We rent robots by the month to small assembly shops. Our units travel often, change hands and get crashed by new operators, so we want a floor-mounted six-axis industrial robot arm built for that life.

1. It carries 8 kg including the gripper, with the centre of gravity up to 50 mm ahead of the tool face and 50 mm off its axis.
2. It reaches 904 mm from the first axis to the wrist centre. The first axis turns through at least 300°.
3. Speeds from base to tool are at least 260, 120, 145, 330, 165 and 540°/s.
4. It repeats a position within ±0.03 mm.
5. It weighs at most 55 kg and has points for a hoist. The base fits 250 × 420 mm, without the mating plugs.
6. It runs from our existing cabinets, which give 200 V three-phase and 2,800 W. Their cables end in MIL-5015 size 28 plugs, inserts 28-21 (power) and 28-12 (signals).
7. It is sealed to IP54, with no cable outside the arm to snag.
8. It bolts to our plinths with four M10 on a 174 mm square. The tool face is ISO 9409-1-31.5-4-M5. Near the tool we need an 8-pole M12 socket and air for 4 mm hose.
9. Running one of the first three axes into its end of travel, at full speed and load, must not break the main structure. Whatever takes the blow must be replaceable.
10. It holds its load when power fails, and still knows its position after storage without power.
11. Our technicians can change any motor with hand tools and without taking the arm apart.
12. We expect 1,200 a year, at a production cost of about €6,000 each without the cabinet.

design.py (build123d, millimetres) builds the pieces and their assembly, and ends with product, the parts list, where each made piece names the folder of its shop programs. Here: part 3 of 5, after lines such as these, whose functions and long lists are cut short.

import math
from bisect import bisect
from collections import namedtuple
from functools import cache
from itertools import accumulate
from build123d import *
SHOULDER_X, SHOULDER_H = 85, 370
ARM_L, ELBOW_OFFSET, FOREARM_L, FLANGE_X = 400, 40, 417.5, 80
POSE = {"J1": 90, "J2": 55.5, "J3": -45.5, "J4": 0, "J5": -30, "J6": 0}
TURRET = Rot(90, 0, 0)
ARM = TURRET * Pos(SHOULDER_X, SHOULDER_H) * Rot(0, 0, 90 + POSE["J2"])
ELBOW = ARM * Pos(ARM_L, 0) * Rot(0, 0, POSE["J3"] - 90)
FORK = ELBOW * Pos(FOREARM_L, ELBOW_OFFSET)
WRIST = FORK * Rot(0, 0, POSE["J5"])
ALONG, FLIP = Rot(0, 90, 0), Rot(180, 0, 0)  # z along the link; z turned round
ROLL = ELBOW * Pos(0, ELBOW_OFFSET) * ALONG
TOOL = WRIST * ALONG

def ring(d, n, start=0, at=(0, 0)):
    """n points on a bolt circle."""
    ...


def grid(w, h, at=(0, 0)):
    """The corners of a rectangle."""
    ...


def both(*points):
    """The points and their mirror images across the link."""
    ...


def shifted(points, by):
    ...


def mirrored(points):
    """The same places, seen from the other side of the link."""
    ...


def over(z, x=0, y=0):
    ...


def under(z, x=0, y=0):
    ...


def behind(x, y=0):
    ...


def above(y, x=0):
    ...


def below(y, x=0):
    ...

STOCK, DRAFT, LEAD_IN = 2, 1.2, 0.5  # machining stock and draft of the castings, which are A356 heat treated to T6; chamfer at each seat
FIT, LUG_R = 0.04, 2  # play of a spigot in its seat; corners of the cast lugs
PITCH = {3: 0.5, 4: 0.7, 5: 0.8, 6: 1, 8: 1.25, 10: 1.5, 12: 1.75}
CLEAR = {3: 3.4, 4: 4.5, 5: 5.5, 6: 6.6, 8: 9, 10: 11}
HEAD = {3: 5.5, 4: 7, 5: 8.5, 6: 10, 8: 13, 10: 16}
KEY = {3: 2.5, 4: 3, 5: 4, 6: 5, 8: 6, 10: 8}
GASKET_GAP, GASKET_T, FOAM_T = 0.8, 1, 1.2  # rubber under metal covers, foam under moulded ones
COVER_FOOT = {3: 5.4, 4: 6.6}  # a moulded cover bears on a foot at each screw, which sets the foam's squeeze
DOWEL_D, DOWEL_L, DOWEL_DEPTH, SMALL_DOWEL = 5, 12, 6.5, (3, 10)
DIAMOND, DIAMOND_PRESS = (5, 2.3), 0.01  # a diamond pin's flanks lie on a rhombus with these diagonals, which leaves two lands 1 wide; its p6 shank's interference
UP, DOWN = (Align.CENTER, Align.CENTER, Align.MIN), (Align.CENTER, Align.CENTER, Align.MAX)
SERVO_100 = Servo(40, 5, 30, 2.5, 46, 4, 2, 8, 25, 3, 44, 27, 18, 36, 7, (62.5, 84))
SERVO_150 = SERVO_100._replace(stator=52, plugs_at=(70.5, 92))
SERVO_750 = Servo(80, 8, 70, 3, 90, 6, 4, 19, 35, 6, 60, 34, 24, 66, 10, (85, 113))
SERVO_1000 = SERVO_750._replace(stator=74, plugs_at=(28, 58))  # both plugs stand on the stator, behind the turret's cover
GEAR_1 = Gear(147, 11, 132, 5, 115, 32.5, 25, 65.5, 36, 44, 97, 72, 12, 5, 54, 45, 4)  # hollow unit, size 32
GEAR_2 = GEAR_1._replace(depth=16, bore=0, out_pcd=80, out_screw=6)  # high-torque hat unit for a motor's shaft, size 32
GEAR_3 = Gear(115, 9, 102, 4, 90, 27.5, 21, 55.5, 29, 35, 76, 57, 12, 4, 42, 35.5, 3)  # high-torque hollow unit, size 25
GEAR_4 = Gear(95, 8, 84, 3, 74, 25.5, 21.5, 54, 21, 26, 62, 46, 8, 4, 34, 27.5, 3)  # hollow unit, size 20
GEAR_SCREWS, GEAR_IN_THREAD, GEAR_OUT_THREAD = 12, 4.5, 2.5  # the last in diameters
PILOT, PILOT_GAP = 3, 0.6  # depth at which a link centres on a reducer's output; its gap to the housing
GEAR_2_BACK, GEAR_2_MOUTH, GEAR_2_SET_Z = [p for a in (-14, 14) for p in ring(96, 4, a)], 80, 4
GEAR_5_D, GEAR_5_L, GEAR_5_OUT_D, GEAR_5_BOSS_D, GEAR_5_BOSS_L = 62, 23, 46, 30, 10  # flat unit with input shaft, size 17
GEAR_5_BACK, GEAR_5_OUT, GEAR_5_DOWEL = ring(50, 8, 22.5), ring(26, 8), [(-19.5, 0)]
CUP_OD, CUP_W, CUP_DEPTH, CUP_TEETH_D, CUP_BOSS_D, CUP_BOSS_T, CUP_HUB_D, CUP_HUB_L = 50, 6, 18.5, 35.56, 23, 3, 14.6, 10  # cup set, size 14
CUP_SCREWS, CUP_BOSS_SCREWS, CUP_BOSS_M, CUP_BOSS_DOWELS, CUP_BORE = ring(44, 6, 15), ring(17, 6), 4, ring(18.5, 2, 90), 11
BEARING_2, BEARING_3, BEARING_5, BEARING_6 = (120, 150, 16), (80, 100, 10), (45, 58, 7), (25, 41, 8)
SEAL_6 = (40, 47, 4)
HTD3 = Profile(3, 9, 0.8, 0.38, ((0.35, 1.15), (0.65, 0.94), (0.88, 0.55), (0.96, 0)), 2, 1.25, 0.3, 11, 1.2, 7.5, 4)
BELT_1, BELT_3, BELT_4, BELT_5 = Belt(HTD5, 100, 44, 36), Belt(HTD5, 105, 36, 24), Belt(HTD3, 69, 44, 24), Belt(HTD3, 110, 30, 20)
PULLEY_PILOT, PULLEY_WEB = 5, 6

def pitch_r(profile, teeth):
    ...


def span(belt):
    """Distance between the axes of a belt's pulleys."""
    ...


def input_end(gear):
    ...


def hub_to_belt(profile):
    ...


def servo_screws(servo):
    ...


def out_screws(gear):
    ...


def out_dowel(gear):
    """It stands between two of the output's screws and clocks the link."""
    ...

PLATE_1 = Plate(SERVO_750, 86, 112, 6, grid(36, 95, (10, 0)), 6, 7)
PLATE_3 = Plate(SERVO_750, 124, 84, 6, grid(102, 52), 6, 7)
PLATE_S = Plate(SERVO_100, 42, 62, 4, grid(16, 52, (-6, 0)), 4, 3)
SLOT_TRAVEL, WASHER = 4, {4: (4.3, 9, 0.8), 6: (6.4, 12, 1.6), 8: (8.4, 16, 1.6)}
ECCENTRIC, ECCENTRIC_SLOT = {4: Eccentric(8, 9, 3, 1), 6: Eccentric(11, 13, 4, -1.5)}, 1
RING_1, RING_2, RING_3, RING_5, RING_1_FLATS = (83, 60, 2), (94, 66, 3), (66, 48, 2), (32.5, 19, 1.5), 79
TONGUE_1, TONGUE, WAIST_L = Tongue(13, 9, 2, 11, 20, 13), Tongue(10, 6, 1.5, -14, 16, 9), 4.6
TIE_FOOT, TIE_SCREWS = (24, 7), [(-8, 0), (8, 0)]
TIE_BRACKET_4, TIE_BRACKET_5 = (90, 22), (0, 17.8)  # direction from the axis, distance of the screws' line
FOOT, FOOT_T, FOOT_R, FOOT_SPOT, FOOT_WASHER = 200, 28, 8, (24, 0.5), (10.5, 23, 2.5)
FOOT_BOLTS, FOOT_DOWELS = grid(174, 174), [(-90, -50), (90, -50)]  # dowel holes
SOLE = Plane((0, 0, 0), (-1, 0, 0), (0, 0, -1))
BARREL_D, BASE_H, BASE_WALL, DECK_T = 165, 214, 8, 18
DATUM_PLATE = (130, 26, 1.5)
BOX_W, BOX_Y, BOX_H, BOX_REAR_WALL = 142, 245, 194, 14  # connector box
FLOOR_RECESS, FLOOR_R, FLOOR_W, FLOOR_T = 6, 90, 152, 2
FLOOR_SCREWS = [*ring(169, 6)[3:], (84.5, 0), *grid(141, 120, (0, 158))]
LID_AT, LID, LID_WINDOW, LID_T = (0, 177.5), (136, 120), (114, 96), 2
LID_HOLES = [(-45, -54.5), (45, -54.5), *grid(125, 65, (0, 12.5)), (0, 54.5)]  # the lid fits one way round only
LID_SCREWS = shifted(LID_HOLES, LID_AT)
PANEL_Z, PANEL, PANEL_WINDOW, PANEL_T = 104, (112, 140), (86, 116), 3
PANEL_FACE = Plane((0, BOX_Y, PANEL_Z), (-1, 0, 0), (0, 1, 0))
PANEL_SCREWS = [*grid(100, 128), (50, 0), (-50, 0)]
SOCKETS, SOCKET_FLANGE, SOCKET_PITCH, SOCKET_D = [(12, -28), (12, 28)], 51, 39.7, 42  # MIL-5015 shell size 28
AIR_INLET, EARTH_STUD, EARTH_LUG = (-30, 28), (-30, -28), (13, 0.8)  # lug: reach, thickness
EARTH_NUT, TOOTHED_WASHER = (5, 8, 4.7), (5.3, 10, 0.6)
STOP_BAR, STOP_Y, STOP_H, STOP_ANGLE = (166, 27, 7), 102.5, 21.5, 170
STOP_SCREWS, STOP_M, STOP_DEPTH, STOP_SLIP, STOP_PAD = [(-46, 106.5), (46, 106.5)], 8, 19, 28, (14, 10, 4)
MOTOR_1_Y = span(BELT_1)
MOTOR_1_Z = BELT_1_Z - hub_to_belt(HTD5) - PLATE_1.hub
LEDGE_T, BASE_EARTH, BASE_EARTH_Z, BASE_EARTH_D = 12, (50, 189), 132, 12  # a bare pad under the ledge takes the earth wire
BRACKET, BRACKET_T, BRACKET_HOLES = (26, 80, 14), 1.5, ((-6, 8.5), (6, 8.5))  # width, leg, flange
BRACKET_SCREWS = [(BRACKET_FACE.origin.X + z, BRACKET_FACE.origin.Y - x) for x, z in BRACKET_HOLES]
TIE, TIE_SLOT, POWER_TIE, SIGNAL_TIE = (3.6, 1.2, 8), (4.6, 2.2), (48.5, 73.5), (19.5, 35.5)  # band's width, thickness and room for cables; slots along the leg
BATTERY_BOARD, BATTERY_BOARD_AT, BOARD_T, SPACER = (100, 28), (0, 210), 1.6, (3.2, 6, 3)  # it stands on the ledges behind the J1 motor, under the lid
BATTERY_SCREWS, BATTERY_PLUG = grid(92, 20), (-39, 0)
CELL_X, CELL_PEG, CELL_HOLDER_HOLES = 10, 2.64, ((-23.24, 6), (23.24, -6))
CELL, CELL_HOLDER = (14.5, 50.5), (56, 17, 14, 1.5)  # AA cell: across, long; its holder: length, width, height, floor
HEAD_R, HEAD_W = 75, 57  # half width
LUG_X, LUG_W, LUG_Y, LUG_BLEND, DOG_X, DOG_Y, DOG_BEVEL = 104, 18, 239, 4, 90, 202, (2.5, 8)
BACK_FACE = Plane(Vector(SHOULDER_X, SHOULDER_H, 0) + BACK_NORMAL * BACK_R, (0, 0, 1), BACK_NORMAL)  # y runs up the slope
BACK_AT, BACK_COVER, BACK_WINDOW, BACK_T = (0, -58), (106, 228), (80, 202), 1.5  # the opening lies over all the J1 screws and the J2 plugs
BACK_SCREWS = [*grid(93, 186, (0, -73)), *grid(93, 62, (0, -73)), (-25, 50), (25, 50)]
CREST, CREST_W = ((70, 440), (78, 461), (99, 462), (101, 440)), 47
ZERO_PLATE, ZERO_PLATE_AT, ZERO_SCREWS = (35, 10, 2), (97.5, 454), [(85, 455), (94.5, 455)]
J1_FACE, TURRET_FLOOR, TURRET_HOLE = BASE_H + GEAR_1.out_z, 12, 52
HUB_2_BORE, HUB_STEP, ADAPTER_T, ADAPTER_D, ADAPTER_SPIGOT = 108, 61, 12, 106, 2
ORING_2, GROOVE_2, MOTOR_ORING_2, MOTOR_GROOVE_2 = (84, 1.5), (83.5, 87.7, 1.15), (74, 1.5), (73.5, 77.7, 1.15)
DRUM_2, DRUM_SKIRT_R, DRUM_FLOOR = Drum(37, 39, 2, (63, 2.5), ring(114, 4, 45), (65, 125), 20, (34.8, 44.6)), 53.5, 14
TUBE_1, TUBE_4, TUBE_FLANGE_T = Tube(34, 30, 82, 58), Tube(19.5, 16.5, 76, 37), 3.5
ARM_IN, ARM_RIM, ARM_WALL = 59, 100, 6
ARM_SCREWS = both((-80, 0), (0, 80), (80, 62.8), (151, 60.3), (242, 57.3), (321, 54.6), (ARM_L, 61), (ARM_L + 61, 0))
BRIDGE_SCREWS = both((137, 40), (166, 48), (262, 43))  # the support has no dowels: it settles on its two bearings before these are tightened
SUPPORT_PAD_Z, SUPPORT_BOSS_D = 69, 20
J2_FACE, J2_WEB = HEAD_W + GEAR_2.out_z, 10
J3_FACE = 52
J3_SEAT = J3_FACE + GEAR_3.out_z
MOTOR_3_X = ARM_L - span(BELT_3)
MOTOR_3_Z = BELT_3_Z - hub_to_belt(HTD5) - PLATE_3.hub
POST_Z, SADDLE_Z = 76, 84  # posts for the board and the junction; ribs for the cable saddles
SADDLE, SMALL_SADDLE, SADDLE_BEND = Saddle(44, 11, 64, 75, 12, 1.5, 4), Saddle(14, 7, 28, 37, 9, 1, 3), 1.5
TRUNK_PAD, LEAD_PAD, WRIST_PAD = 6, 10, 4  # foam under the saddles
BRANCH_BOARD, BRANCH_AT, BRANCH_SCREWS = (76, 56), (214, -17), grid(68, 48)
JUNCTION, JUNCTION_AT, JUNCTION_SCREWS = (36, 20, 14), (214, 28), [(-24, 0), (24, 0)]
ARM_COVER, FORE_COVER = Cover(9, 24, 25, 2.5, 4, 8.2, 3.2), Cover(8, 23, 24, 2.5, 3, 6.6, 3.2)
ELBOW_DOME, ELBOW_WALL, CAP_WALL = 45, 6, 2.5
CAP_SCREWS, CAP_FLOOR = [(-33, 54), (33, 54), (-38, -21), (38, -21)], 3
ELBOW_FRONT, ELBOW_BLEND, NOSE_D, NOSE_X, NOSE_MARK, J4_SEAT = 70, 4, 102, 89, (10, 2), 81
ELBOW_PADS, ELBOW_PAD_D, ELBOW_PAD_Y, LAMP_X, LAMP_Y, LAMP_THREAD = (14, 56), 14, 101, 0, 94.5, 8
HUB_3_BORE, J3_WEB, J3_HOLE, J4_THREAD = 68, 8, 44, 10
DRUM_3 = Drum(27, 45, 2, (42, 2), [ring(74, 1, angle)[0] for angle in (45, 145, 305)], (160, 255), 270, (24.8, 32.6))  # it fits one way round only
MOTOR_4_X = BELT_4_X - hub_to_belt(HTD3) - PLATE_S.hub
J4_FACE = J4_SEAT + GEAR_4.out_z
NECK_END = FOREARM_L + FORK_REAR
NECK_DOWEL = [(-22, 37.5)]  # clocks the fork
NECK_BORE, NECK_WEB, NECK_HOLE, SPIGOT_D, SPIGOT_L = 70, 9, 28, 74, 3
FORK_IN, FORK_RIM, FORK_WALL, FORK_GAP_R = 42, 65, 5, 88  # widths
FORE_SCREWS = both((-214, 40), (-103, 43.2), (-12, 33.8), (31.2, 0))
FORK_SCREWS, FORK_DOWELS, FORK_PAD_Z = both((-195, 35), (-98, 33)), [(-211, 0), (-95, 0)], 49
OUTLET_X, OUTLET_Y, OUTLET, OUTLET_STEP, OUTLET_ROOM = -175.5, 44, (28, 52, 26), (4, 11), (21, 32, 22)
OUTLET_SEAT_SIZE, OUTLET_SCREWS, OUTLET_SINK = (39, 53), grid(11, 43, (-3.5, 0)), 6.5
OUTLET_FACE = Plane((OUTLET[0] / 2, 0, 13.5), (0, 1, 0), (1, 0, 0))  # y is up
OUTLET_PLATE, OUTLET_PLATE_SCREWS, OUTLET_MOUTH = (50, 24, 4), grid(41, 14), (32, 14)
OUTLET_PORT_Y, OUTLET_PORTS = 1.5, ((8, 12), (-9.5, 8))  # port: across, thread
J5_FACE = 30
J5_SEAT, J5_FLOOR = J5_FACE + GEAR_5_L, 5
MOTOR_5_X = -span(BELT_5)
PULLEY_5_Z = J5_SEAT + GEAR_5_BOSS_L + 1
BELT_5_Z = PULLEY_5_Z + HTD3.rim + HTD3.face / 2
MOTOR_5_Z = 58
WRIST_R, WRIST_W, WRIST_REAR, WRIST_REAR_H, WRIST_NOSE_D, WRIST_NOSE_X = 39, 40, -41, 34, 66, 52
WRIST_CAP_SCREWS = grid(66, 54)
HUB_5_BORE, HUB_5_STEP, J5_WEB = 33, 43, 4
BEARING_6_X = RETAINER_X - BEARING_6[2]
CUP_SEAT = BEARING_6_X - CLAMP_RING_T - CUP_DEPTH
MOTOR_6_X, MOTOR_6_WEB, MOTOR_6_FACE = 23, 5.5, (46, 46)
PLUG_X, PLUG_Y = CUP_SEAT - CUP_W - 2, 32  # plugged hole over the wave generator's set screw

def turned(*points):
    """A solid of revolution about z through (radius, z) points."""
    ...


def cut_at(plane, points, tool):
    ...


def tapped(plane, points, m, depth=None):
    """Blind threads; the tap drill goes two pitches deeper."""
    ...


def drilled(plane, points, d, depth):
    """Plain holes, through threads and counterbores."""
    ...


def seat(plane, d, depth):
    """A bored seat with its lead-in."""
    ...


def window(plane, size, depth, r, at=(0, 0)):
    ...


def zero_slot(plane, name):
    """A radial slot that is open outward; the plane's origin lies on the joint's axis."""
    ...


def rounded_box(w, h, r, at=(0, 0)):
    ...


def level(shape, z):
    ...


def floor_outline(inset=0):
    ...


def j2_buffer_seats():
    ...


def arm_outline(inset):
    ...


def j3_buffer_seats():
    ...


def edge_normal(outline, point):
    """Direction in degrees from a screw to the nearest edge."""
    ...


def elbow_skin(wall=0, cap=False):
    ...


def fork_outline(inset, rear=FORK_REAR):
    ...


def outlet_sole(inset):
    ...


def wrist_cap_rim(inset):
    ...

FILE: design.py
# ---------------------------------------------------------------- drive parts that the maker makes
def motor_plate(plate):
    """The motor's flange bears on z = 0; the slots run along the belt, and the eccentric's notch across it."""
    servo, bush, (x, y) = plate.servo, ECCENTRIC[plate.screw], plate.slots[ECCENTRIC_SLOT]
    with BuildPart() as sheet:
        with BuildSketch():
            RectangleRounded(plate.length, plate.width, 5)
            Circle(servo.pilot / 2, mode=Mode.SUBTRACT)
            with Locations(*[at for at in plate.slots if at != (x, y)]):
                SlotCenterToCenter(SLOT_TRAVEL, CLEAR[plate.screw], mode=Mode.SUBTRACT)
            with Locations((x, y - abs(bush.throw) + 10)):
                SlotCenterToCenter(20, bush.d + 0.1, rotation=90, mode=Mode.SUBTRACT)
        extrude(amount=plate.t)
        drilled(over(plate.t), ring(servo.pcd, 4, 45), servo.screw, plate.t)
    return sheet.part


def make_j1_motor_plate():
    return motor_plate(PLATE_1)


def make_j3_motor_plate():
    return motor_plate(PLATE_3)


def make_small_motor_plate():
    return motor_plate(PLATE_S)


def make_j2_adapter():
    """The motor bears on z = 0, the other side centres in the reducer; an O-ring seals each face. It passes through the turret's hub."""
    r, pilot = ADAPTER_D / 2, SERVO_1000.pilot / 2
    spigot, top = (GEAR_2_MOUTH - FIT) / 2, ADAPTER_T + ADAPTER_SPIGOT
    with BuildPart() as adapter:
        add(turned((pilot + LEAD_IN, 0), (r, 0), (r, ADAPTER_T), (spigot, ADAPTER_T), (spigot, top - LEAD_IN), (spigot - LEAD_IN, top), (pilot, top), (pilot, LEAD_IN)))
        for face, (inner, outer, deep) in ((over(ADAPTER_T), GROOVE_2), (under(0), MOTOR_GROOVE_2)):
            cut_at(face, [(0, 0)], turned((inner / 2, 0), (outer / 2, 0), (outer / 2, -deep), (inner / 2, -deep)))
        drilled(over(ADAPTER_T), GEAR_2_BACK, CLEAR[5], ADAPTER_T)
        tapped(under(0), servo_screws(SERVO_1000), SERVO_1000.screw, 7.5)
    return adapter.part


def cable_tube(tube):
    """Lines a reducer's bore; its flange is trapped on the output face."""
    r, bore, top = tube.od / 2, tube.bore / 2, TUBE_FLANGE_T
    return turned((bore + 0.5, top - tube.length), (r, top - tube.length), (r, 0), (tube.flange / 2, 0), (tube.flange / 2, top), (bore + 1, top), (bore, top - 1), (bore, top - tube.length + 0.5))


def make_j1_cable_tube():
    return cable_tube(TUBE_1)


def make_j4_cable_tube():
    return cable_tube(TUBE_4)


# ---------------------------------------------------------------- sheet parts and gaskets
def flat(outline, t, *holes, band=None):
    """A flat blank with (points, diameter) holes; with a band, a gasket of that width."""
    outside, inside = outline(0), band and outline(band)
    with BuildPart() as sheet:
        with BuildSketch():
            add(outside)
            if band:
                add(inside, mode=Mode.SUBTRACT)
            for points, d in holes:
                with Locations(*points):
                    Circle(d / 2, mode=Mode.SUBTRACT)
        extrude(amount=t)
    return sheet.part


def frame(w, h, r):
    """A rectangle whose corners keep their radius as it is inset."""
    return lambda inset: rounded_box(w, h, r + inset)(inset)


def rim_gasket(outline, screws, m, band):
    """A foam band that passes inside the foot at each rim screw."""
    outside, inside, places = outline(0.2), outline(band), [Pos(*p) * Rot(0, 0, edge_normal(outline, p)) for p in screws]
    with BuildPart() as gasket:
        with BuildSketch():
            add(outside)
            add(inside, mode=Mode.SUBTRACT)
            with Locations(*screws):
                Circle(COVER_FOOT[m] / 2 + 3.4)
            add(outside, mode=Mode.INTERSECT)
            with Locations(*places):
                with Locations((5, 0)):
                    SlotCenterToCenter(10, COVER_FOOT[m] + 0.4, mode=Mode.SUBTRACT)
        extrude(amount=FOAM_T)
    return gasket.part


def about(points, origin):
    return shifted(points, (-origin[0], -origin[1]))


SOCKET_SCREWS = [p for at in SOCKETS for p in grid(SOCKET_PITCH, SOCKET_PITCH, at)]


def make_bottom_plate():
    return flat(lambda inset: floor_outline(inset + 0.5), FLOOR_T, (FLOOR_SCREWS, CLEAR[4]))


def make_bottom_gasket():
    return flat(lambda inset: floor_outline(inset + 0.2), GASKET_T, (FLOOR_SCREWS, CLEAR[4]), band=10.6)


def make_lid():
    return flat(rounded_box(*LID, 13), LID_T, (LID_HOLES, CLEAR[4]))


def make_lid_gasket():
    return flat(rounded_box(*LID, 13), GASKET_T, (LID_HOLES, CLEAR[4]), band=11)


def make_connector_panel():
    return flat(rounded_box(*PANEL, 6), PANEL_T, (PANEL_SCREWS, CLEAR[4]), (SOCKETS, SOCKET_D), (SOCKET_SCREWS, 3), ([AIR_INLET], 8.4), ([EARTH_STUD], 5))


def make_panel_gasket():
    return flat(frame(*PANEL, 6), GASKET_T, (PANEL_SCREWS, CLEAR[4]), band=12)


def make_turret_cover():
    return flat(rounded_box(*BACK_COVER, 7), BACK_T, (about(BACK_SCREWS, BACK_AT), CLEAR[4]))


def make_turret_gasket():
    return flat(frame(*BACK_COVER, 7), GASKET_T, (about(BACK_SCREWS, BACK_AT), CLEAR[4]), band=13)


def make_arm_gasket():
    return rim_gasket(arm_outline, ARM_SCREWS, ARM_COVER.screw, ARM_WALL)


def make_forearm_gasket():
    return rim_gasket(fork_outline, FORE_SCREWS, FORE_COVER.screw, FORK_WALL)


def make_wrist_gasket():
    return rim_gasket(wrist_cap_rim, WRIST_CAP_SCREWS, 3, 5)


def make_elbow_gasket():
    outside, inside = (elbow_skin(wall, True).split(Plane.XY).faces().filter_by(Plane.XY).sort_by(Axis.Z)[0] for wall in (0, ELBOW_WALL))
    with BuildPart() as gasket:
        with BuildSketch():
            add(outside)
            add(inside, mode=Mode.SUBTRACT)
            with Locations(*CAP_SCREWS):
                Circle(COVER_FOOT[4] / 2 + 4.2)
                Circle(COVER_FOOT[4] / 2 + 0.9, mode=Mode.SUBTRACT)
        extrude(amount=FOAM_T, dir=(0, 0, 1))
    return gasket.part


def make_socket_gasket():
    return flat(rounded_box(SOCKET_FLANGE, SOCKET_FLANGE, 5), GASKET_T, ([(0, 0)], SOCKET_D), (grid(SOCKET_PITCH, SOCKET_PITCH), CLEAR[3]))


def make_outlet_gasket():
    with BuildPart() as gasket:
        add(flat(outlet_sole, GASKET_T, (OUTLET_SCREWS, CLEAR[3])))
        window(over(GASKET_T), OUTLET_ROOM[:2], GASKET_T, 5)
    return gasket.part


def make_outlet_plate():
    return flat(rounded_box(*OUTLET_PLATE[:2], 2), OUTLET_PLATE[2], (OUTLET_PLATE_SCREWS, CLEAR[3]), *(([(x, OUTLET_PORT_Y)], m) for x, m in OUTLET_PORTS))


def make_outlet_plate_gasket():
    with BuildPart() as gasket:
        add(flat(rounded_box(*OUTLET_PLATE[:2], 2), GASKET_T, (OUTLET_PLATE_SCREWS, CLEAR[3])))
        window(over(GASKET_T), OUTLET_MOUTH, GASKET_T, 4, (0, OUTLET_PORT_Y))
    return gasket.part


def washer_ring(size, screws, m):
    d, bore, t = size
    return flat(lambda inset: Face(Wire.make_circle(d / 2 - inset)), t, ([(0, 0)], bore), (screws, CLEAR[m]))


def tongue(size, root):
    """A strip that runs from y = root to its bend and stands up there; its waist keeps a cable tie."""
    t, middle = size.t, size.face + size.t / 2
    with BuildPart() as strip:
        with BuildSketch(Plane.YZ):
            with BuildLine():
                FilletPolyline((root, t / 2), (middle, t / 2), (middle, size.leg), radius=SADDLE_BEND * t)
            trace(line_width=t)
        extrude(amount=size.width / 2, both=True)
        for side in (-1, 1):
            window(below(size.face), (size.width - size.waist, WAIST_L), t, 0.5, (side * size.width / 2, size.tie))
    return strip.part


def j1_ring_blank():
    """Its flats let it through the turret's opening."""
    with BuildPart() as ring_:
        add(washer_ring(RING_1, out_screws(GEAR_1), GEAR_1.out_screw))
        Box(RING_1_FLATS, 2 * RING_1[0], RING_1[2], align=UP, mode=Mode.INTERSECT)
    return ring_.part


def make_j1_washer_ring():
    with BuildPart() as ring_:
        add(j1_ring_blank())
        add(tongue(TONGUE_1, RING_1[1] / 2 + 1))
    return ring_.part


def make_j2_washer_ring():
    return washer_ring(RING_2, out_screws(GEAR_2), GEAR_2.out_screw)

def make_j3_washer_ring():
    return washer_ring(RING_3, out_screws(GEAR_3), GEAR_3.out_screw)


def make_j5_washer_ring():
    return washer_ring(RING_5, GEAR_5_OUT, 3)


def tie_foot():
    return flat(rounded_box(*TIE_FOOT, 3), TONGUE.t, (TIE_SCREWS, CLEAR[3]))


def make_tie_bracket():
    """The foot is screwed to the end of a hollow hub, and the leg stands in its bore."""
    with BuildPart() as bracket:
        add(tie_foot())
        add(tongue(TONGUE, 0))
    return bracket.part


def clamp_pad(size, t):
    return flat(rounded_box(size.width, size.gap - 2 * size.t - 0.5, 1), t)


def make_trunk_clamp_pad():
    return clamp_pad(SADDLE, TRUNK_PAD)


def make_lead_clamp_pad():
    return clamp_pad(SADDLE, LEAD_PAD)


def make_wrist_clamp_pad():
    return clamp_pad(SMALL_SADDLE, WRIST_PAD)


def make_harness_bracket():
    """Hangs under the base's ledge; the leg runs along y, and the harness is tied to it."""
    (width, leg, flange), t = BRACKET, BRACKET_T
    with BuildPart() as bracket:
        with BuildSketch(Plane.YZ):
            with BuildLine():
                FilletPolyline((leg, t / 2), (t / 2, t / 2), (t / 2, flange), radius=SADDLE_BEND * t)
            trace(line_width=t)
        extrude(amount=width / 2, both=True)
        for y in POWER_TIE + SIGNAL_TIE:
            window(over(t), TIE_SLOT, t, 0.5, (0, y))
        drilled(below(0), BRACKET_HOLES, CLEAR[4], t)
    return bracket.part


def make_datum_plate():
    return flat(rounded_box(*DATUM_PLATE[:2], 2.5), DATUM_PLATE[2])


def make_zero_plate():
    """It is set to the calibrated zero at the works, and locked."""
    with BuildPart() as plate:
        add(flat(rounded_box(*ZERO_PLATE[:2], 1.5), ZERO_PLATE[2], (about(ZERO_SCREWS, ZERO_PLATE_AT), CLEAR[4])))
        zero_slot(over(ZERO_PLATE[2], *about([(SHOULDER_X, SHOULDER_H)], ZERO_PLATE_AT)[0]), "plate")
    return plate.part


def make_stop_pad():
    return flat(rounded_box(*STOP_PAD[:2], 1.5), STOP_PAD[2])


def saddle(size):
    """A strap that holds the harness on a rib; it spans y."""
    side, top = size.gap / 2 + size.t / 2, size.height + size.t / 2
    with BuildPart() as strap:
        with BuildSketch(Plane.YZ):
            with BuildLine():
                FilletPolyline((-size.length / 2, size.t / 2), (-side, size.t / 2), (-side, top), (side, top), (side, size.t / 2), (size.length / 2, size.t / 2), radius=SADDLE_BEND * size.t)
            trace(line_width=size.t)
        extrude(amount=size.width / 2, both=True)
        drilled(over(size.t), both((0, size.span / 2)), CLEAR[size.screw], size.t)
    return strap.part


def make_saddle():
    return saddle(SADDLE)


def make_small_saddle():
    return saddle(SMALL_SADDLE)


def make_battery_board():
    """Two slots beside the holder take the cell's tie."""
    with BuildPart() as board:
        add(flat(rounded_box(*BATTERY_BOARD, 2), BOARD_T, (BATTERY_SCREWS, 3.2), (shifted(CELL_HOLDER_HOLES, (CELL_X, 0)), CELL_PEG)))
        for side in (-1, 1):
            window(over(BOARD_T), TIE_SLOT, BOARD_T, 0.5, (CELL_X, side * (CELL_HOLDER[1] + TIE[1]) / 2))
    return board.part


def make_branch_board():
    return flat(rounded_box(*BRANCH_BOARD, 2), BOARD_T, (BRANCH_SCREWS, 3.2))


# ---------------------------------------------------------------- bought units
def keyed(d, key, z0, z1, mode=Mode.ADD):
    """A parallel key on a shaft, or its way in a hub; it stands toward +x."""
    with Locations((0, 0, z0)):
        Box(d / 2 + 0.42 * key, key, z1 - z0, align=(Align.MIN, Align.CENTER, Align.MIN), mode=mode)


def servo_body(servo):
    """The square body, with its corners relieved for the flange screws."""
    with BuildSketch() as shape:
        RectangleRounded(servo.frame, servo.frame, servo.frame / 10)
        corner = servo.pcd / 2 * math.sqrt(0.5) + 10 - HEAD[servo.screw] / 2 - 0.6
        with Locations(*grid(2 * corner, 2 * corner)):
            RectangleRounded(20, 20, HEAD[servo.screw] / 2, mode=Mode.SUBTRACT)
    return shape.sketch


def servo_plugs(servo):
    """Middle and size of the power plug and of the encoder plug."""
    x, (power, signal) = (servo.frame + servo.plug) / 2, servo.plugs_at
    return ((x, 0, -power), (servo.plug, servo.frame / 8 + 4, servo.brake - 10)), ((x, 0, -signal), (servo.plug, servo.frame / 16 + 5, servo.encoder - 8))


def plugs_on(servo, top, length):
    """Adds the plugs that stand on this length of the motor."""
    for (x, y, z), size in servo_plugs(servo):
        if top - length < z < top:
            add(Solid.make_box(servo.frame / 3, *size[1:], Plane((x + servo.plug / 2 - servo.frame / 3, y - size[1] / 2, z - size[2] / 2))))


@cache
def make_servo_stator(servo):
    """The flange's face is z = 0, the shaft points up."""
    body = servo_body(servo)
    with BuildPart() as stator:
        with BuildSketch():
            RectangleRounded(servo.frame, servo.frame, servo.frame / 8)
        extrude(amount=-servo.flange)
        extrude(body, amount=-servo.flange - servo.stator)
        Cylinder(servo.pilot / 2, servo.pilot_h, align=UP)
        plugs_on(servo, -servo.flange, servo.stator)
        drilled(over(0), servo_screws(servo), CLEAR[servo.screw], servo.flange)
        drilled(over(servo.pilot_h), [(0, 0)], servo.shaft + 0.4, servo.pilot_h + servo.flange + servo.stator)
        drilled(over(-servo.flange - 4), [(0, 0)], servo.frame / 2 + 1, servo.stator - 8)
    return stator.part


@cache
def make_servo_rotor(servo):
    r, magnets, rear = servo.shaft / 2, servo.frame / 4, -servo.flange - servo.stator
    with BuildPart() as rotor:
        add(turned((0, servo.shaft_l), (r - LEAD_IN, servo.shaft_l), (r, servo.shaft_l - LEAD_IN), (r, -servo.flange - 4.2), (magnets, -servo.flange - 4.2), (magnets, rear + 4.2), (r, rear + 4.2),
                   (r, rear - servo.brake - 6), (0, rear - servo.brake - 6)))
        keyed(servo.shaft, servo.key, servo.shaft_l / 3, servo.shaft_l - 1)
    return rotor.part


@cache
def make_servo_brake(servo):
    body, top = servo_body(servo), -servo.flange - servo.stator
    with BuildPart() as brake:
        extrude(body.moved(Pos(0, 0, top)), amount=-servo.brake)
        plugs_on(servo, top, servo.brake)
        drilled(over(top), [(0, 0)], servo.shaft + 0.4, servo.brake)
    return brake.part


@cache
def make_servo_encoder(servo):
    top = -servo.flange - servo.stator - servo.brake
    with BuildPart() as encoder:
        with Locations((0, 0, top)):
            Cylinder(servo.encoder_d / 2, servo.encoder, align=DOWN)
        chamfer(level(encoder.part, top - servo.encoder), 3.8)
        plugs_on(servo, top, servo.encoder)
        drilled(over(top), [(0, 0)], servo.shaft + 0.4, 7)
    return encoder.part


@cache
def make_gear_housing(gear):
    """The flange seats on z = 0, the output looks up."""
    r, top, hole = gear.body / 2, gear.out_z - PILOT - PILOT_GAP, gear.shaft / 2 + 0.45 if gear.bore else GEAR_2_MOUTH / 2
    with BuildPart() as housing:
        add(turned((hole, -gear.depth), (r - 0.8, -gear.depth), (r, 0.8 - gear.depth), (r, 0), (gear.od / 2, 0), (gear.od / 2, gear.ft), (r, gear.ft), (r, top - 0.8), (r - 0.8, top),
                   (gear.out_d / 2 + 0.45, top), (gear.out_d / 2 + 0.45, 2), (hole, 2)))
        drilled(over(gear.ft), ring(gear.pcd, GEAR_SCREWS), gear.screw + 0.5, gear.ft)
        if not gear.bore:
            drilled(under(-gear.depth), GEAR_2_BACK, 5, 10)
    return housing.part


@cache
def make_gear_output(gear):
    r, hole = (gear.out_d - FIT) / 2, gear.shaft / 2 + 0.45
    middle = [(hole, gear.out_z)] if gear.bore else [(0, gear.out_z), (0, 14), (hole, 14)]
    with BuildPart() as output:
        add(turned((hole, 2.3), (r, 2.3), (r, gear.out_z - LEAD_IN), (r - LEAD_IN, gear.out_z), *middle))
        drilled(over(gear.out_z), out_screws(gear), gear.out_screw, GEAR_OUT_THREAD * gear.out_screw)
        drilled(over(gear.out_z), out_dowel(gear), DOWEL_D, DOWEL_L / 2)
    return output.part


@cache
def make_gear_input(gear):
    """The hollow shaft that carries the wave generator."""
    low, bore = input_end(gear), gear.bore / 2
    with BuildPart() as shaft:
        add(turned((bore, low), (gear.in_d / 2, low), (gear.in_d / 2, -gear.depth - 0.4), (gear.shaft / 2, -gear.depth - 0.4), (gear.shaft / 2, gear.out_z - 0.5), (bore, gear.out_z - 0.5)))
        drilled(under(low), ring(gear.in_pcd, 6), gear.in_screw, GEAR_IN_THREAD)
    return shaft.part


def make_j2_wave_generator():
    bore, r, back = SERVO_1000.shaft / 2, GEAR_2_MOUTH / 2 - 0.3, ADAPTER_SPIGOT + 1 - GEAR_2.depth
    with BuildPart() as plug:
        add(turned((bore, back), (r, back), (r, 1.4), (16, 1.4), (16, 8), (bore, 8)))
        keyed(SERVO_1000.shaft, SERVO_1000.key, -GEAR_2.depth, 9, Mode.SUBTRACT)
        drilled(above(16), [(0, -GEAR_2_SET_Z)], 5, 16)
    return plug.part


def make_j5_gear_housing():
    """The back seats on z = 0, the output looks down."""
    r, low, out = GEAR_5_D / 2, PILOT + PILOT_GAP - GEAR_5_L, GEAR_5_OUT_D / 2 + 0.3
    with BuildPart() as housing:
        add(turned((4.2, GEAR_5_BOSS_L), (GEAR_5_BOSS_D / 2, GEAR_5_BOSS_L), (GEAR_5_BOSS_D / 2, 0), (r - LEAD_IN, 0), (r, -LEAD_IN), (r, low), (out, low), (out, -10), (22.8, -10), (22.8, -2), (4.2, -2)))
        drilled(over(0), GEAR_5_BACK, 3, 7)
    return housing.part


def make_j5_gear_output():
    r = (GEAR_5_OUT_D - FIT) / 2
    with BuildPart() as output:
        add(turned((0, -GEAR_5_L), (r - LEAD_IN, -GEAR_5_L), (r, LEAD_IN - GEAR_5_L), (r, -10.3), (0, -10.3)))
        drilled(under(-GEAR_5_L), GEAR_5_OUT, 3, 7)
        drilled(under(-GEAR_5_L), GEAR_5_DOWEL, SMALL_DOWEL[0], SMALL_DOWEL[1] / 2)
    return output.part


def make_j5_gear_input():
    top = SERVO_100.shaft_l + MOTOR_5_Z - J5_SEAT
    with BuildPart() as shaft:
        add(turned((0, -10), (22.5, -10), (22.5, -2.3), (4, -2.3), (4, top), (0, top)))
        keyed(SERVO_100.shaft, SERVO_100.key, GEAR_5_BOSS_L + 3, top - 1)
    return shaft.part


def make_circular_spline():
    """The cup's parts: the spline seats on z = 0, the cup stands toward the output, above."""
    with BuildPart() as spline:
        add(turned((0.501 * CUP_TEETH_D, 0), (CUP_OD / 2, 0), (CUP_OD / 2, -CUP_W), (0.501 * CUP_TEETH_D, -CUP_W)))
        drilled(over(0), CUP_SCREWS, 3.5, CUP_W)
    return spline.part


def make_flexspline():
    r, t, b, top = 0.4965 * CUP_TEETH_D, 0.45, CUP_BOSS_D / 2, CUP_DEPTH
    with BuildPart() as cup:
        add(turned((CUP_BORE / 2, top), (b, top), (b, top - t / 2), (r - 4 * t, top - t / 2), (r - t / 2, top - 4 * t), (r - t / 2, t), (r, 0), (r, -CUP_W), (r - 1.5 * t, -CUP_W), (r - 1.5 * t, top - 4.5 * t),
                   (r - 4.5 * t, top - 1.5 * t), (b, top - 1.5 * t), (b, top - CUP_BOSS_T), (CUP_BORE / 2, top - CUP_BOSS_T)))
        drilled(over(top), CUP_BOSS_SCREWS, CLEAR[CUP_BOSS_M], CUP_BOSS_T)
        drilled(over(top), CUP_BOSS_DOWELS, SMALL_DOWEL[0], CUP_BOSS_T)
    return cup.part


def make_wave_generator():
    r, bore = 0.475 * CUP_TEETH_D, SERVO_100.shaft / 2
    with BuildPart() as plug:
        add(turned((bore, 0), (r, 0), (r, 0.3 - CUP_W), (r - 1.3, 0.3 - CUP_W), (r - 1.3, -3), (r - 3.3, -3), (r - 3.3, 0.3 - CUP_W), (CUP_HUB_D / 2, 0.3 - CUP_W), (CUP_HUB_D / 2, -CUP_HUB_L), (bore, -CUP_HUB_L)))
        keyed(SERVO_100.shaft, SERVO_100.key, -CUP_HUB_L, 0, Mode.SUBTRACT)
        drilled(above(CUP_HUB_D / 2), [(0, CUP_SEAT - PLUG_X)], 3, CUP_HUB_D / 2)
    return plug.part


@cache
def make_bearing_ring(size, outer):
    """One ring of a sealed bearing; the inner one carries the row of balls or rollers as a ridge."""
    (bore, od, w), mid, h = size, (size[0] + size[1]) / 4, (size[1] - size[0]) / 9
    if outer:
        return turned((mid + 0.25, 0), (od / 2 - 0.3, 0), (od / 2, 0.3), (od / 2, w - 0.3), (od / 2 - 0.3, w), (mid + 0.25, w), (mid + 0.25, w / 2 + h), (mid + 0.25 + h, w / 2), (mid + 0.25, w / 2 - h))
    return turned((bore / 2 + 0.3, 0), (mid - 0.25, 0), (mid - 0.25, w / 2 - h), (mid, w / 2 - h), (mid + h, w / 2), (mid, w / 2 + h), (mid - 0.25, w / 2 + h), (mid - 0.25, w), (bore / 2 + 0.3, w), (bore / 2, w - 0.3), (bore / 2, 0.3))


def make_shaft_seal():
    bore, od, w = SEAL_6[0] / 2, SEAL_6[1] / 2, SEAL_6[2]
    return turned((od, 0), (od, w), (bore + 0.4, w), (bore, 1.5), (bore, 1), (bore + 1, 1), (bore + 1.3, w - 1), (od - 1, w - 1), (od - 1, 0))


@cache
def make_o_ring(size):
    with BuildPart() as o_ring:
        Torus((size[0] + size[1]) / 2, size[1] / 2)
    return o_ring.part


def hub_r(servo):
    return servo.shaft / 2 + 6


def tip_r(profile, teeth):
    return pitch_r(profile, teeth) - profile.land


def toothed(profile, teeth):
    """The hobbed HTD form: round grooves that flare into a radius at each tooth's tip."""
    r = tip_r(profile, teeth)
    with BuildSketch() as shape:
        Circle(r)
        with PolarLocations(r - profile.depth + profile.groove / 2, teeth):
            Circle(profile.groove / 2, mode=Mode.SUBTRACT)
        fillet(shape.vertices(), profile.tip)
    return shape.face()


@cache
def make_flanged_pulley(profile, teeth, servo):
    """The hub's end is z = 0; the key stands toward +x, the set screw toward +y."""
    p, low = profile, profile.hub_l + profile.rim
    top = low + p.face
    with BuildPart() as pulley:
        Cylinder(hub_r(servo), p.hub_l, align=UP)
        with Locations((0, 0, p.hub_l), (0, 0, top)):
            Cylinder(tip_r(p, teeth) + p.pitch / 2, p.rim, align=UP)
        extrude(toothed(p, teeth).moved(Pos(0, 0, low)), amount=p.face, dir=(0, 0, 1))
        drilled(under(0), [(0, 0)], servo.shaft, top + p.rim)
        keyed(servo.shaft, servo.key, 0, top + p.rim, Mode.SUBTRACT)
        drilled(above(hub_r(servo)), [(0, -p.hub_l / 2)], p.set_screw, hub_r(servo))
    return pulley.part


def make_driven_pulley(gear, belt):
    """Centres on the reducer's hollow input, whose end is z = 0; the screws' heads lie in a recess."""
    low = min(PULLEY_PILOT - belt.profile.face, -PULLEY_WEB - gear.in_screw)
    with BuildPart() as pulley:
        extrude(toothed(belt.profile, belt.driven).moved(Pos(0, 0, low)), amount=PULLEY_PILOT - low, dir=(0, 0, 1))
        seat(over(PULLEY_PILOT), gear.in_d, PULLEY_PILOT)
        drilled(under(low), [(0, 0)], gear.in_d + 2, -PULLEY_WEB - low)
        drilled(over(0), [(0, 0)], gear.bore + 0.5, PULLEY_WEB)
        drilled(over(0), ring(gear.in_pcd, 6), CLEAR[gear.in_screw], PULLEY_WEB)
    return pulley.part


@cache
def make_eccentric(m, t):
    """Its bore lies on z, its hexagon bears on z = 0, and its body stands in a plate of thickness t."""
    bush = ECCENTRIC[m]
    with BuildPart() as eccentric:
        with BuildSketch():
            with Locations((0, bush.throw)):
                RegularPolygon(bush.across / 2, 6, major_radius=False)
        extrude(amount=bush.h)
        with Locations((0, bush.throw)):
            Cylinder(bush.d / 2, t, align=DOWN)
        drilled(over(bush.h), [(0, 0)], m + 0.2, bush.h + t)
    return eccentric.part


def make_belt(belt):
    """The driven pulley turns about z, the motor's about x = span; the middle of the width is z = 0."""
    p, c = belt.profile, span(belt)
    r1, r2 = pitch_r(p, belt.driven), pitch_r(p, belt.driver)
    a = math.asin((r1 - r2) / c)
    run, wrap = c * math.cos(a), r1 * (math.pi / 2 + a)

    def place(s, h):
        """The point s along the pitch line from the far side of the driven pulley, h outside it."""
        side, s = (1, s) if s <= belt.teeth * p.pitch / 2 else (-1, belt.teeth * p.pitch - s)
        if s < wrap:
            return -(r1 + h) * math.cos(s / r1), side * (r1 + h) * math.sin(s / r1)
        if s < wrap + run:
            return (r1 + h) * math.sin(a) + (s - wrap) * math.cos(a), side * ((r1 + h) * math.cos(a) - (s - wrap) * math.sin(a))
        t = math.pi / 2 - a - (s - wrap - run) / r2
        return c + (r2 + h) * math.cos(t), side * (r2 + h) * math.sin(t)

    half = [(u, -p.land - depth) for u, depth in p.tooth]
    teeth = [place((k * p.pitch + u) % (belt.teeth * p.pitch), h) for k in range(belt.teeth) for u, h in [(-u, h) for u, h in half[::-1]] + half]
    (x1, y1), (x2, y2) = place(wrap, p.back), place(wrap + run, p.back)
    with BuildPart() as loop:
        with BuildLine() as back:
            Line((x1, y1), (x2, y2))
            ThreePointArc((x2, y2), (c + r2 + p.back, 0), (x2, -y2))
            Line((x2, -y2), (x1, -y1))
            ThreePointArc((x1, -y1), (-r1 - p.back, 0), (x1, y1))
        add(Solid.extrude(Face(back.wire(), [Wire.make_polygon(teeth)]).moved(Pos(0, 0, -p.width / 2)), (0, 0, p.width)))
    return loop.part


def make_socket(pins):
    """Square-flange receptacle, MIL-5015 shell size 28; z = 0 is the panel's face."""
    with BuildPart() as socket:
        with BuildSketch():
            RectangleRounded(SOCKET_FLANGE, SOCKET_FLANGE, 5)
        extrude(amount=3)
        add(turned((0, -14), (SOCKET_D / 2 - 0.3, -14), (SOCKET_D / 2 - 0.3, 1), (22, 1), (22, 20), (19.5, 20), (19.5, 6), (0, 6)))
        with Locations(*[(x, y, 6) for x, y in pins]):
            Cylinder(0.8, 9, align=UP)
        with Locations((0, 19, 6)):  # its key
            Box(3, 3, 14, align=UP)
        drilled(over(3), grid(SOCKET_PITCH, SOCKET_PITCH), CLEAR[3], 3)
    return socket.part


def panel_fitting(m, thread, across, nose, bore):
    """Threaded into a wall whose face is z = 0."""
    with BuildPart() as fitting:
        with BuildSketch():
            RegularPolygon(across / 2, 6, major_radius=False)
        extrude(amount=4)
        add(turned((0, -thread), (m / 2, -thread), (m / 2, 1), (nose[0] / 2, 1), (nose[0] / 2, nose[1]), (0, nose[1])))
        drilled(over(nose[1]), [(0, 0)], *bore)
    return fitting.part


def make_air_fitting():
    return panel_fitting(8, 9, 11, (9, 12), (4, 21))


def make_user_socket():
    return panel_fitting(12, 7, 14, (11.5, 10), (8.3, 6))


def make_lamp():
    with BuildPart() as lamp:
        add(turned((0, -12), (LAMP_THREAD / 2, -12), (LAMP_THREAD / 2, 0), (5, 0), (5, 4.5), (0, 4.5)))
        fillet(level(lamp.part, 4.5), 3)
    return lamp.part


def make_junction():
    """Keyed plug-in block that parts the wrist's power trunk into three leads."""
    with BuildPart() as block:
        Box(*JUNCTION, align=UP)
        with BuildSketch():
            SlotCenterToCenter(2 * JUNCTION_SCREWS[1][0], 9)
        extrude(amount=3)
        drilled(over(3), JUNCTION_SCREWS, CLEAR[3], 3)
    return block.part


def hexagon_socket(z, across, depth):
    with BuildSketch(over(z)) as shape:
        RegularPolygon(across / 2, 6, major_radius=False)
    extrude(shape.sketch, amount=-depth, mode=Mode.SUBTRACT)


@cache
def make_screw(kind, m, length):
    """ISO 4762 cap screw or ISO 7380 button screw, bearing on z = 0; ISO 4026 set screw with its top there."""
    r, tip = m / 2, min(0.12 * m, 0.6)
    head, top = {"ISO4762": ([(r, 0), (HEAD[m] / 2, 0), (HEAD[m] / 2, 0.9 * m), (HEAD[m] / 2 - 0.1 * m, m)], m), "ISO4026": ([(r, 0)], 0),
                 "ISO7380": ([(r, 0), (0.95 * m, 0), (0.95 * m, 0.08 * m), (0.75 * m, 0.35 * m), (0.42 * m, 0.55 * m)], 0.55 * m)}[kind]
    with BuildPart() as screw:
        add(turned((0, -length), (r - tip, -length), (r, tip - length), *head, (0, top)))
        hexagon_socket(top, {"ISO4762": KEY[m], "ISO7380": 0.625 * m, "ISO4026": m / 2}[kind], 0.55 * m if kind == "ISO4762" else 0.35 * m)
    return screw.part


@cache
def make_buffer(buffer):
    """Polyurethane bonded to a steel plate with a stud, drawn as one"""
    r, stud, tip = buffer.d / 2, buffer.m / 2, PITCH[buffer.m] / 2
    with BuildPart() as pad:
        add(turned((0, -buffer.stud), (stud - tip, -buffer.stud), (stud, tip - buffer.stud), (stud, 0), (r, 0), (r, buffer.length), (0, buffer.length)))
        fillet(level(pad.part, buffer.length), 1)
    return pad.part


def make_nut(m, across, height):
    with BuildPart() as nut:
        with BuildSketch():
            RegularPolygon(across / 2, 6, major_radius=False)
            Circle(m / 2, mode=Mode.SUBTRACT)
        extrude(amount=height)
    return nut.part


@cache
def make_washer(bore, d, t):
    return turned((bore / 2, 0), (d / 2, 0), (d / 2, t), (bore / 2, t))


def make_earth_lug():
    """Crimp ring for M5; its barrel points along x."""
    with BuildPart() as lug:
        with BuildSketch():
            Circle(4.75)
            Rectangle(EARTH_LUG[0], 3, align=(Align.MIN, Align.CENTER))
            Circle(2.65, mode=Mode.SUBTRACT)
        extrude(amount=EARTH_LUG[1])
        with Locations((EARTH_LUG[0] - 3, 0, 2)):
            Cylinder(1.9, 6, rotation=(0, 90, 0))
    return lug.part


def make_cell_holder():
    """It stands on z = 0, and its pegs go through the board."""
    (length, width, height, floor), (d, long) = CELL_HOLDER, CELL
    with BuildPart() as holder:
        Box(length, width, height, align=UP)
        with Locations(*CELL_HOLDER_HOLES):
            Cylinder(CELL_PEG / 2, BOARD_T, align=DOWN)
        with Locations((0, 0, floor)):
            Box(long, d + 0.3, height, align=UP, mode=Mode.SUBTRACT)
    return holder.part


def make_cell():
    """It stands on z = 0, with its positive end up."""
    r, long = CELL[0] / 2, CELL[1]
    return turned((0, 0), (r, 0), (r, long - 1.5), (2.7, long - 1.5), (2.7, long), (0, long))


def make_cable_tie(w, h, r=0.3):
    """A closed band round a room of w by h; its head lies toward +x."""
    width, t, _ = TIE
    with BuildPart() as tie:
        with BuildSketch():
            RectangleRounded(w + 2 * t, h + 2 * t, r + t)
            RectangleRounded(w, h, r, mode=Mode.SUBTRACT)
        extrude(amount=width / 2, both=True)
        with Locations((w / 2 + 2.9, 0)):
            Box(4.6, 5.6, 6.2)
    return tie.part


def make_dowel(d, length):
    r, tip = d / 2, d / 10
    return turned((0, 0), (r - tip, 0), (r, tip), (r, length - tip), (r - tip, length), (0, length))


def make_diamond_pin():
    """Round where it is pressed in. Its lands face along the cup's circumference: the pins clock the cup and the pilot centres it."""
    (d, length), (long, short) = SMALL_DOWEL, DIAMOND
    r, head, tip = (d + DIAMOND_PRESS) / 2, (d - FIT / 2) / 2, d / 10
    with BuildPart() as pin:
        add(turned((0, 0), (head - tip, 0), (head, tip), (head, length / 2), (r, length / 2), (r, length - tip), (r - tip, length), (0, length)))
        with BuildSketch():
            Circle(long)
            Polygon((long / 2, 0), (0, short / 2), (-long / 2, 0), (0, -short / 2), align=None, mode=Mode.SUBTRACT)
        extrude(amount=length / 2, mode=Mode.SUBTRACT)
    return pin.part


# ---------------------------------------------------------------- places
def up(z):
    return Pos(0, 0, z)


def on(frame, plane, points=((0, 0),)):
    return [frame * plane.location * Pos(*p) for p in points]


BASE, SUPPORT, CHEEK = Location(), ARM * FLIP, FORK * FLIP
SHOULDER = TURRET * Pos(SHOULDER_X, SHOULDER_H)
SQUEEZE, FOAM_SQUEEZE, FOOT_GRIP = (GASKET_GAP - GASKET_T) / 2, (GASKET_GAP - FOAM_T) / 2, FOOT_T - FOOT_SPOT[1] + FOOT_WASHER[2]
FLOOR, LID_SEAT = up(FLOOR_RECESS - GASKET_GAP - FLOOR_T), Pos(*LID_AT, BOX_H)
PANEL_TOP, BACK_SEAT = PANEL_FACE.offset(GASKET_GAP + PANEL_T).location, BACK_FACE.location * Pos(*BACK_AT)
BATTERY = Pos(*BATTERY_BOARD_AT, MOTOR_1_Z + SPACER[2])
CELL_SEAT = BATTERY * Pos(CELL_X, 0, BOARD_T)
BRANCH, JUNCTION_SEAT = SUPPORT * Pos(*BRANCH_AT, POST_Z), SUPPORT * Pos(*JUNCTION_AT, POST_Z)
OUTLET_SEAT, WRIST_CAP_SEAT = FORK * above(OUTLET_Y + GASKET_GAP, OUTLET_X).location, WRIST * behind(WRIST_REAR - GASKET_GAP).location
SOCKET_SEATS = on(PANEL_TOP, over(GASKET_GAP), SOCKETS)
STUD = PANEL_TOP * Pos(*EARTH_STUD, -PANEL_T) * FLIP
EARTH_WASHERS = [STUD * up(k * (TOOTHED_WASHER[2] + EARTH_NUT[2] + EARTH_LUG[1])) for k in range(3)] + [Pos(*BASE_EARTH, BASE_EARTH_Z) * FLIP * up(EARTH_LUG[1])]
LUGS = [place * up(-EARTH_LUG[1]) * Rot(0, 0, angle) for place, angle in zip(EARTH_WASHERS[1:], (90, -90, -90))]  # the first nut locks the stud, and each lug has its own
STOP_PADS = [Rot(0, 0, side * (STOP_ANGLE - 180)) * Plane((-side * (LUG_W / 2 + STOP_PAD[2]), (DOG_X + LUG_X) / 2, BOX_H + STOP_H - STOP_PAD[1] / 2), (0, 1, 0), (side, 0, 0)).location for side in (1, -1)]
OUTLET_FRONT = OUTLET_SEAT * OUTLET_FACE.offset(GASKET_GAP).location
USER_PORT, AIR_PORT = on(OUTLET_FRONT, over(OUTLET_PLATE[2]), [(x, OUTLET_PORT_Y) for x, _ in OUTLET_PORTS])
DRUM_AT = {"J2": SHOULDER * up(-HUB_STEP - BEARING_2[2]) * FLIP, "J3": ELBOW * up(-HUB_STEP - BEARING_3[2]) * FLIP}
BUFFER_AT = {"J2": [TURRET * face.location for face in j2_buffer_seats()], "J3": [ELBOW * face.location for face in j3_buffer_seats()]}
RING_AT = {"J1": up(J1_FACE + TURRET_FLOOR) * Rot(0, 0, -90), "J2": ARM * up(J2_FACE + J2_WEB), "J3": ELBOW * up(J3_FACE - J3_WEB) * FLIP, "J5": WRIST * up(J5_FACE - J5_WEB) * FLIP}
TIE_BRACKET_AT = {j: end * up(-TONGUE.t) * Rot(0, 0, angle - 90) * Pos(0, distance) for j, end, (angle, distance) in (
    ("J4", ROLL * up(NECK_END - SPIGOT_L), TIE_BRACKET_4), ("J5", WRIST * up(-HUB_5_STEP - BEARING_5[2]), TIE_BRACKET_5))}
BUNDLE = {"J1": (22, 22), "J4": (13.2, 13.2), "J5": (9, 4.5)}  # the harness where it is tied: across and off the tongue
TONGUES = {"J1": (RING_AT["J1"], TONGUE_1), **{j: (place, TONGUE) for j, place in TIE_BRACKET_AT.items()}}
BUNDLE_AT = {j: place * Pos(0, size.face - BUNDLE[j][1] / 2, size.tie) for j, (place, size) in TONGUES.items()}
LAMP = ELBOW * above(LAMP_Y, LAMP_X).location

# Each reducer's seat, on the link that holds it and on the link that it turns
SEAT = {"J1": up(BASE_H), "J2": SHOULDER * up(HEAD_W), "J3": ARM * Pos(ARM_L, 0, J3_SEAT) * FLIP, "J4": ROLL * up(J4_SEAT), "J5": FORK * up(J5_SEAT), "J6": TOOL * up(CUP_SEAT)}
OUTPUT = SEAT | {"J2": ARM * up(HEAD_W), "J3": ELBOW * up(J3_SEAT) * FLIP, "J5": WRIST * up(J5_SEAT)}
GEARS = {"J1": GEAR_1, "J2": GEAR_2, "J3": GEAR_3, "J4": GEAR_4}
# Each motor's face; x points along the belt, away from the reducer
MOTOR = {"J1": Pos(0, MOTOR_1_Y, MOTOR_1_Z) * Rot(0, 0, 90), "J2": SEAT["J2"] * up(-GEAR_2.depth - ADAPTER_T) * Rot(0, 0, 180), "J3": ARM * Pos(MOTOR_3_X, 0, MOTOR_3_Z) * Rot(0, 0, 180),
         "J4": ROLL * Pos(0, -span(BELT_4), MOTOR_4_X) * Rot(0, 0, -90), "J5": FORK * Pos(MOTOR_5_X, 0, MOTOR_5_Z) * Rot(0, 0, 180), "J6": TOOL * up(MOTOR_6_X)}
SERVOS = {"J1": SERVO_750, "J2": SERVO_1000, "J3": SERVO_750, "J4": SERVO_150, "J5": SERVO_100, "J6": SERVO_100}
BELTS, PLATES = {"J1": BELT_1, "J3": BELT_3, "J4": BELT_4, "J5": BELT_5}, {"J1": PLATE_1, "J3": PLATE_3, "J4": PLATE_S, "J5": PLATE_S}
STATOR = MOTOR | {"J4": MOTOR["J4"] * Rot(0, 0, 180)}  # the plugs stand toward x
ROTOR = MOTOR | {j: MOTOR[j] * Rot(0, 0, 180 / b.driver * (b.teeth % 2)) for j, b in BELTS.items()}
PULLEY_5_L = HTD3.hub_l + 2 * HTD3.rim + HTD3.face
DRIVER = {j: ROTOR[j] * up(PLATES[j].hub) for j in BELTS} | {"J5": ROTOR["J5"] * up(PULLEY_5_Z + PULLEY_5_L - MOTOR_5_Z) * FLIP}
DRIVEN = {j: SEAT[j] * up(input_end(GEARS[j])) for j in ("J1", "J3", "J4")} | {"J5": FORK * up(PULLEY_5_Z + PULLEY_5_L) * FLIP}
BELT_AT = {j: MOTOR[j] * Pos(-span(b), 0, BELT_5_Z - MOTOR_5_Z if j == "J5" else PLATES[j].hub + hub_to_belt(b.profile)) for j, b in BELTS.items()}
BEARING_AT = {"J2": SHOULDER * up(-HUB_STEP - BEARING_2[2]), "J3": ELBOW * up(-HUB_STEP - BEARING_3[2]), "J5": WRIST * up(-HUB_5_STEP - BEARING_5[2]), "J6": TOOL * up(BEARING_6_X)}
PLATE_SEAT = {j: on(MOTOR[j], over(p.t), p.slots) for j, p in PLATES.items()} | {"J4": [place * Rot(0, 180, 0) for place in on(MOTOR["J4"], over(0), PLATE_S.slots)]}
WASHER_SEAT = {j: places[:ECCENTRIC_SLOT] + places[ECCENTRIC_SLOT + 1:] for j, places in PLATE_SEAT.items()}
DOWELS = on(CHEEK, over(FORK_IN - DOWEL_L / 2), FORK_DOWELS) + [place for j, g in GEARS.items() for place in on(OUTPUT[j], over(g.out_z - DOWEL_L / 2), out_dowel(g))]
DOWELS += on(ROLL, over(NECK_END - DOWEL_L / 2), NECK_DOWEL)
SMALL_DOWELS = on(OUTPUT["J5"], over(-GEAR_5_L - SMALL_DOWEL[1] / 2), GEAR_5_DOWEL)
CUP_PINS = on(TOOL, over(BEARING_6_X - SMALL_DOWEL[1] / 2), CUP_BOSS_DOWELS)
LINKS = ["base", "turret", "upper arm", "elbow", "forearm", "wrist", "flange"]
CARRIER, MOVED = dict(zip(POSE, LINKS)), dict(zip(POSE, LINKS[1:]))
LINK_CASTINGS = {"J1": "Turret", "J2": "Upper arm", "J3": "Elbow housing", "J4": "Neck", "J5": "Wrist housing"}  # each is bolted to its reducer's output

# The screws of the drives and of the stop are class 12.9; every screw but those of the covers and the earth is set with thread locker
Fixing = namedtuple("Fixing", "body kind m length places")
CAP, BUTTON, GRUB = "ISO4762", "ISO7380", "ISO4026"
SCREWS = {
    "Foot bolt": Fixing("base", CAP, 10, FOOT_GRIP, on(BASE, over(FOOT_GRIP), FOOT_BOLTS)),
    "Bottom plate screw": Fixing("base", BUTTON, 4, 10, on(FLOOR, SOLE, FLOOR_SCREWS)),

    "Lid screw": Fixing("base", BUTTON, 4, 8, on(BASE, over(BOX_H + GASKET_GAP + LID_T), LID_SCREWS)),
    "Panel screw": Fixing("base", CAP, 4, 10, on(PANEL_TOP, over(0), PANEL_SCREWS)),
    "Socket screw": Fixing("base", CAP, 3, 8, on(PANEL_TOP, over(GASKET_GAP + 3), SOCKET_SCREWS)),
    "Earth screw": Fixing("base", CAP, 5, 25, on(PANEL_TOP, over(0), [EARTH_STUD])),
    "Base earth screw": Fixing("base", CAP, 5, 12, on(EARTH_WASHERS[3], over(TOOTHED_WASHER[2]))),
    "Stop screw": Fixing("base", CAP, STOP_M, 25, on(BASE, over(BOX_H + STOP_BAR[2] + WASHER[STOP_M][2]), STOP_SCREWS)),
    "Bracket screw": Fixing("base", BUTTON, 4, 8, [Pos(*at, MOTOR_1_Z - LEDGE_T - BRACKET_T) * FLIP for at in BRACKET_SCREWS]),
    "Battery board screw": Fixing("base", CAP, 3, 12, on(BATTERY, over(BOARD_T), BATTERY_SCREWS)),
    "Turret cover screw": Fixing("turret", BUTTON, 4, 8, on(TURRET, BACK_FACE.offset(GASKET_GAP + BACK_T), BACK_SCREWS)),
    "Zero plate screw": Fixing("turret", BUTTON, 4, 8, on(TURRET, over(CREST_W + ZERO_PLATE[2]), ZERO_SCREWS)),
    "Drum screw": Fixing("turret", CAP, 3, 8, on(DRUM_AT["J2"], over(DRUM_2.flange[1]), DRUM_2.screws)),
    "J3 drum screw": Fixing("elbow", CAP, 3, 8, on(DRUM_AT["J3"], over(DRUM_3.flange[1]), DRUM_3.screws)),
    "J1 output screw": Fixing("turret", CAP, GEAR_1.out_screw, 25, on(RING_AT["J1"], over(RING_1[2]), out_screws(GEAR_1))),
    "J2 output screw": Fixing("upper arm", CAP, GEAR_2.out_screw, 25, on(RING_AT["J2"], over(RING_2[2]), out_screws(GEAR_2))),
    "J3 output screw": Fixing("elbow", CAP, GEAR_3.out_screw, 16, on(RING_AT["J3"], over(RING_3[2]), out_screws(GEAR_3))),
    "J4 output screw": Fixing("forearm", CAP, GEAR_4.out_screw, 16, on(ROLL, over(J4_FACE + NECK_WEB), out_screws(GEAR_4))),
    "J5 output screw": Fixing("wrist", CAP, 3, 10, on(RING_AT["J5"], over(RING_5[2]), GEAR_5_OUT)),
    "J6 output screw": Fixing("flange", CAP, CUP_BOSS_M, 12, on(SEAT["J6"], under(CUP_DEPTH - CUP_BOSS_T), CUP_BOSS_SCREWS)),
    **{f"{j} reducer screw": Fixing(CARRIER[j], CAP, g.screw, {5: 20, 4: 16, 3: 16}[g.screw], on(SEAT[j], over(g.ft), ring(g.pcd, GEAR_SCREWS))) for j, g in GEARS.items()},
    "J5 reducer screw": Fixing("forearm", CAP, 3, 10, on(SEAT["J5"], over(J5_FLOOR), GEAR_5_BACK)),
    "J6 reducer screw": Fixing("wrist", CAP, 3, 12, on(SEAT["J6"], under(-CUP_W), mirrored(CUP_SCREWS))),
    **{f"{j} motor screw": Fixing(CARRIER[j], CAP, s.screw, {6: 14, 4: 10}[s.screw], on(MOTOR[j], under(-s.flange), mirrored(servo_screws(s)))) for j, s in SERVOS.items()},
    **{f"{j} plate screw": Fixing(CARRIER[j], CAP, p.screw, {6: 20, 4: 12}[p.screw], [place * up(WASHER[p.screw][2]) for place in WASHER_SEAT[j]] + [PLATE_SEAT[j][ECCENTRIC_SLOT] * up(ECCENTRIC[p.screw].h)])
       for j, p in PLATES.items()},
    **{f"{j} tie screw": Fixing(MOVED[j], CAP, 3, 8, on(place, under(0), TIE_SCREWS)) for j, place in TIE_BRACKET_AT.items()},
    **{f"{j} pulley screw": Fixing(f"{j} input", CAP, GEARS[j].in_screw, 10, on(DRIVEN[j], under(-PULLEY_WEB), ring(GEARS[j].in_pcd, 6))) for j in ("J1", "J3", "J4")},
    **{f"{j} set screw": Fixing(f"{j} rotor", GRUB, b.profile.set_screw, 6, on(DRIVER[j], above(hub_r(SERVOS[j])), [(0, -b.profile.hub_l / 2)])) for j, b in BELTS.items()},
    "J5 input set screw": Fixing("J5 input", GRUB, HTD3.set_screw, 6, on(DRIVEN["J5"], above(hub_r(SERVO_100)), [(0, -HTD3.hub_l / 2)])),
    "J2 set screw": Fixing("J2 rotor", GRUB, 5, 6, on(SEAT["J2"] * Rot(0, 0, 180), above(hub_r(SERVO_1000)), [(0, -GEAR_2_SET_Z)])),
    "J6 set screw": Fixing("J6 rotor", GRUB, 3, 3, on(TOOL, above(SERVO_100.shaft / 2 + 3), [(0, -PLUG_X)])),
    "J2 adapter screw": Fixing("turret", CAP, 5, 20, on(MOTOR["J2"], under(0), GEAR_2_BACK)),
    "Arm support screw": Fixing("upper arm", CAP, 6, 20, on(SUPPORT, over(SUPPORT_PAD_Z), BRIDGE_SCREWS)),
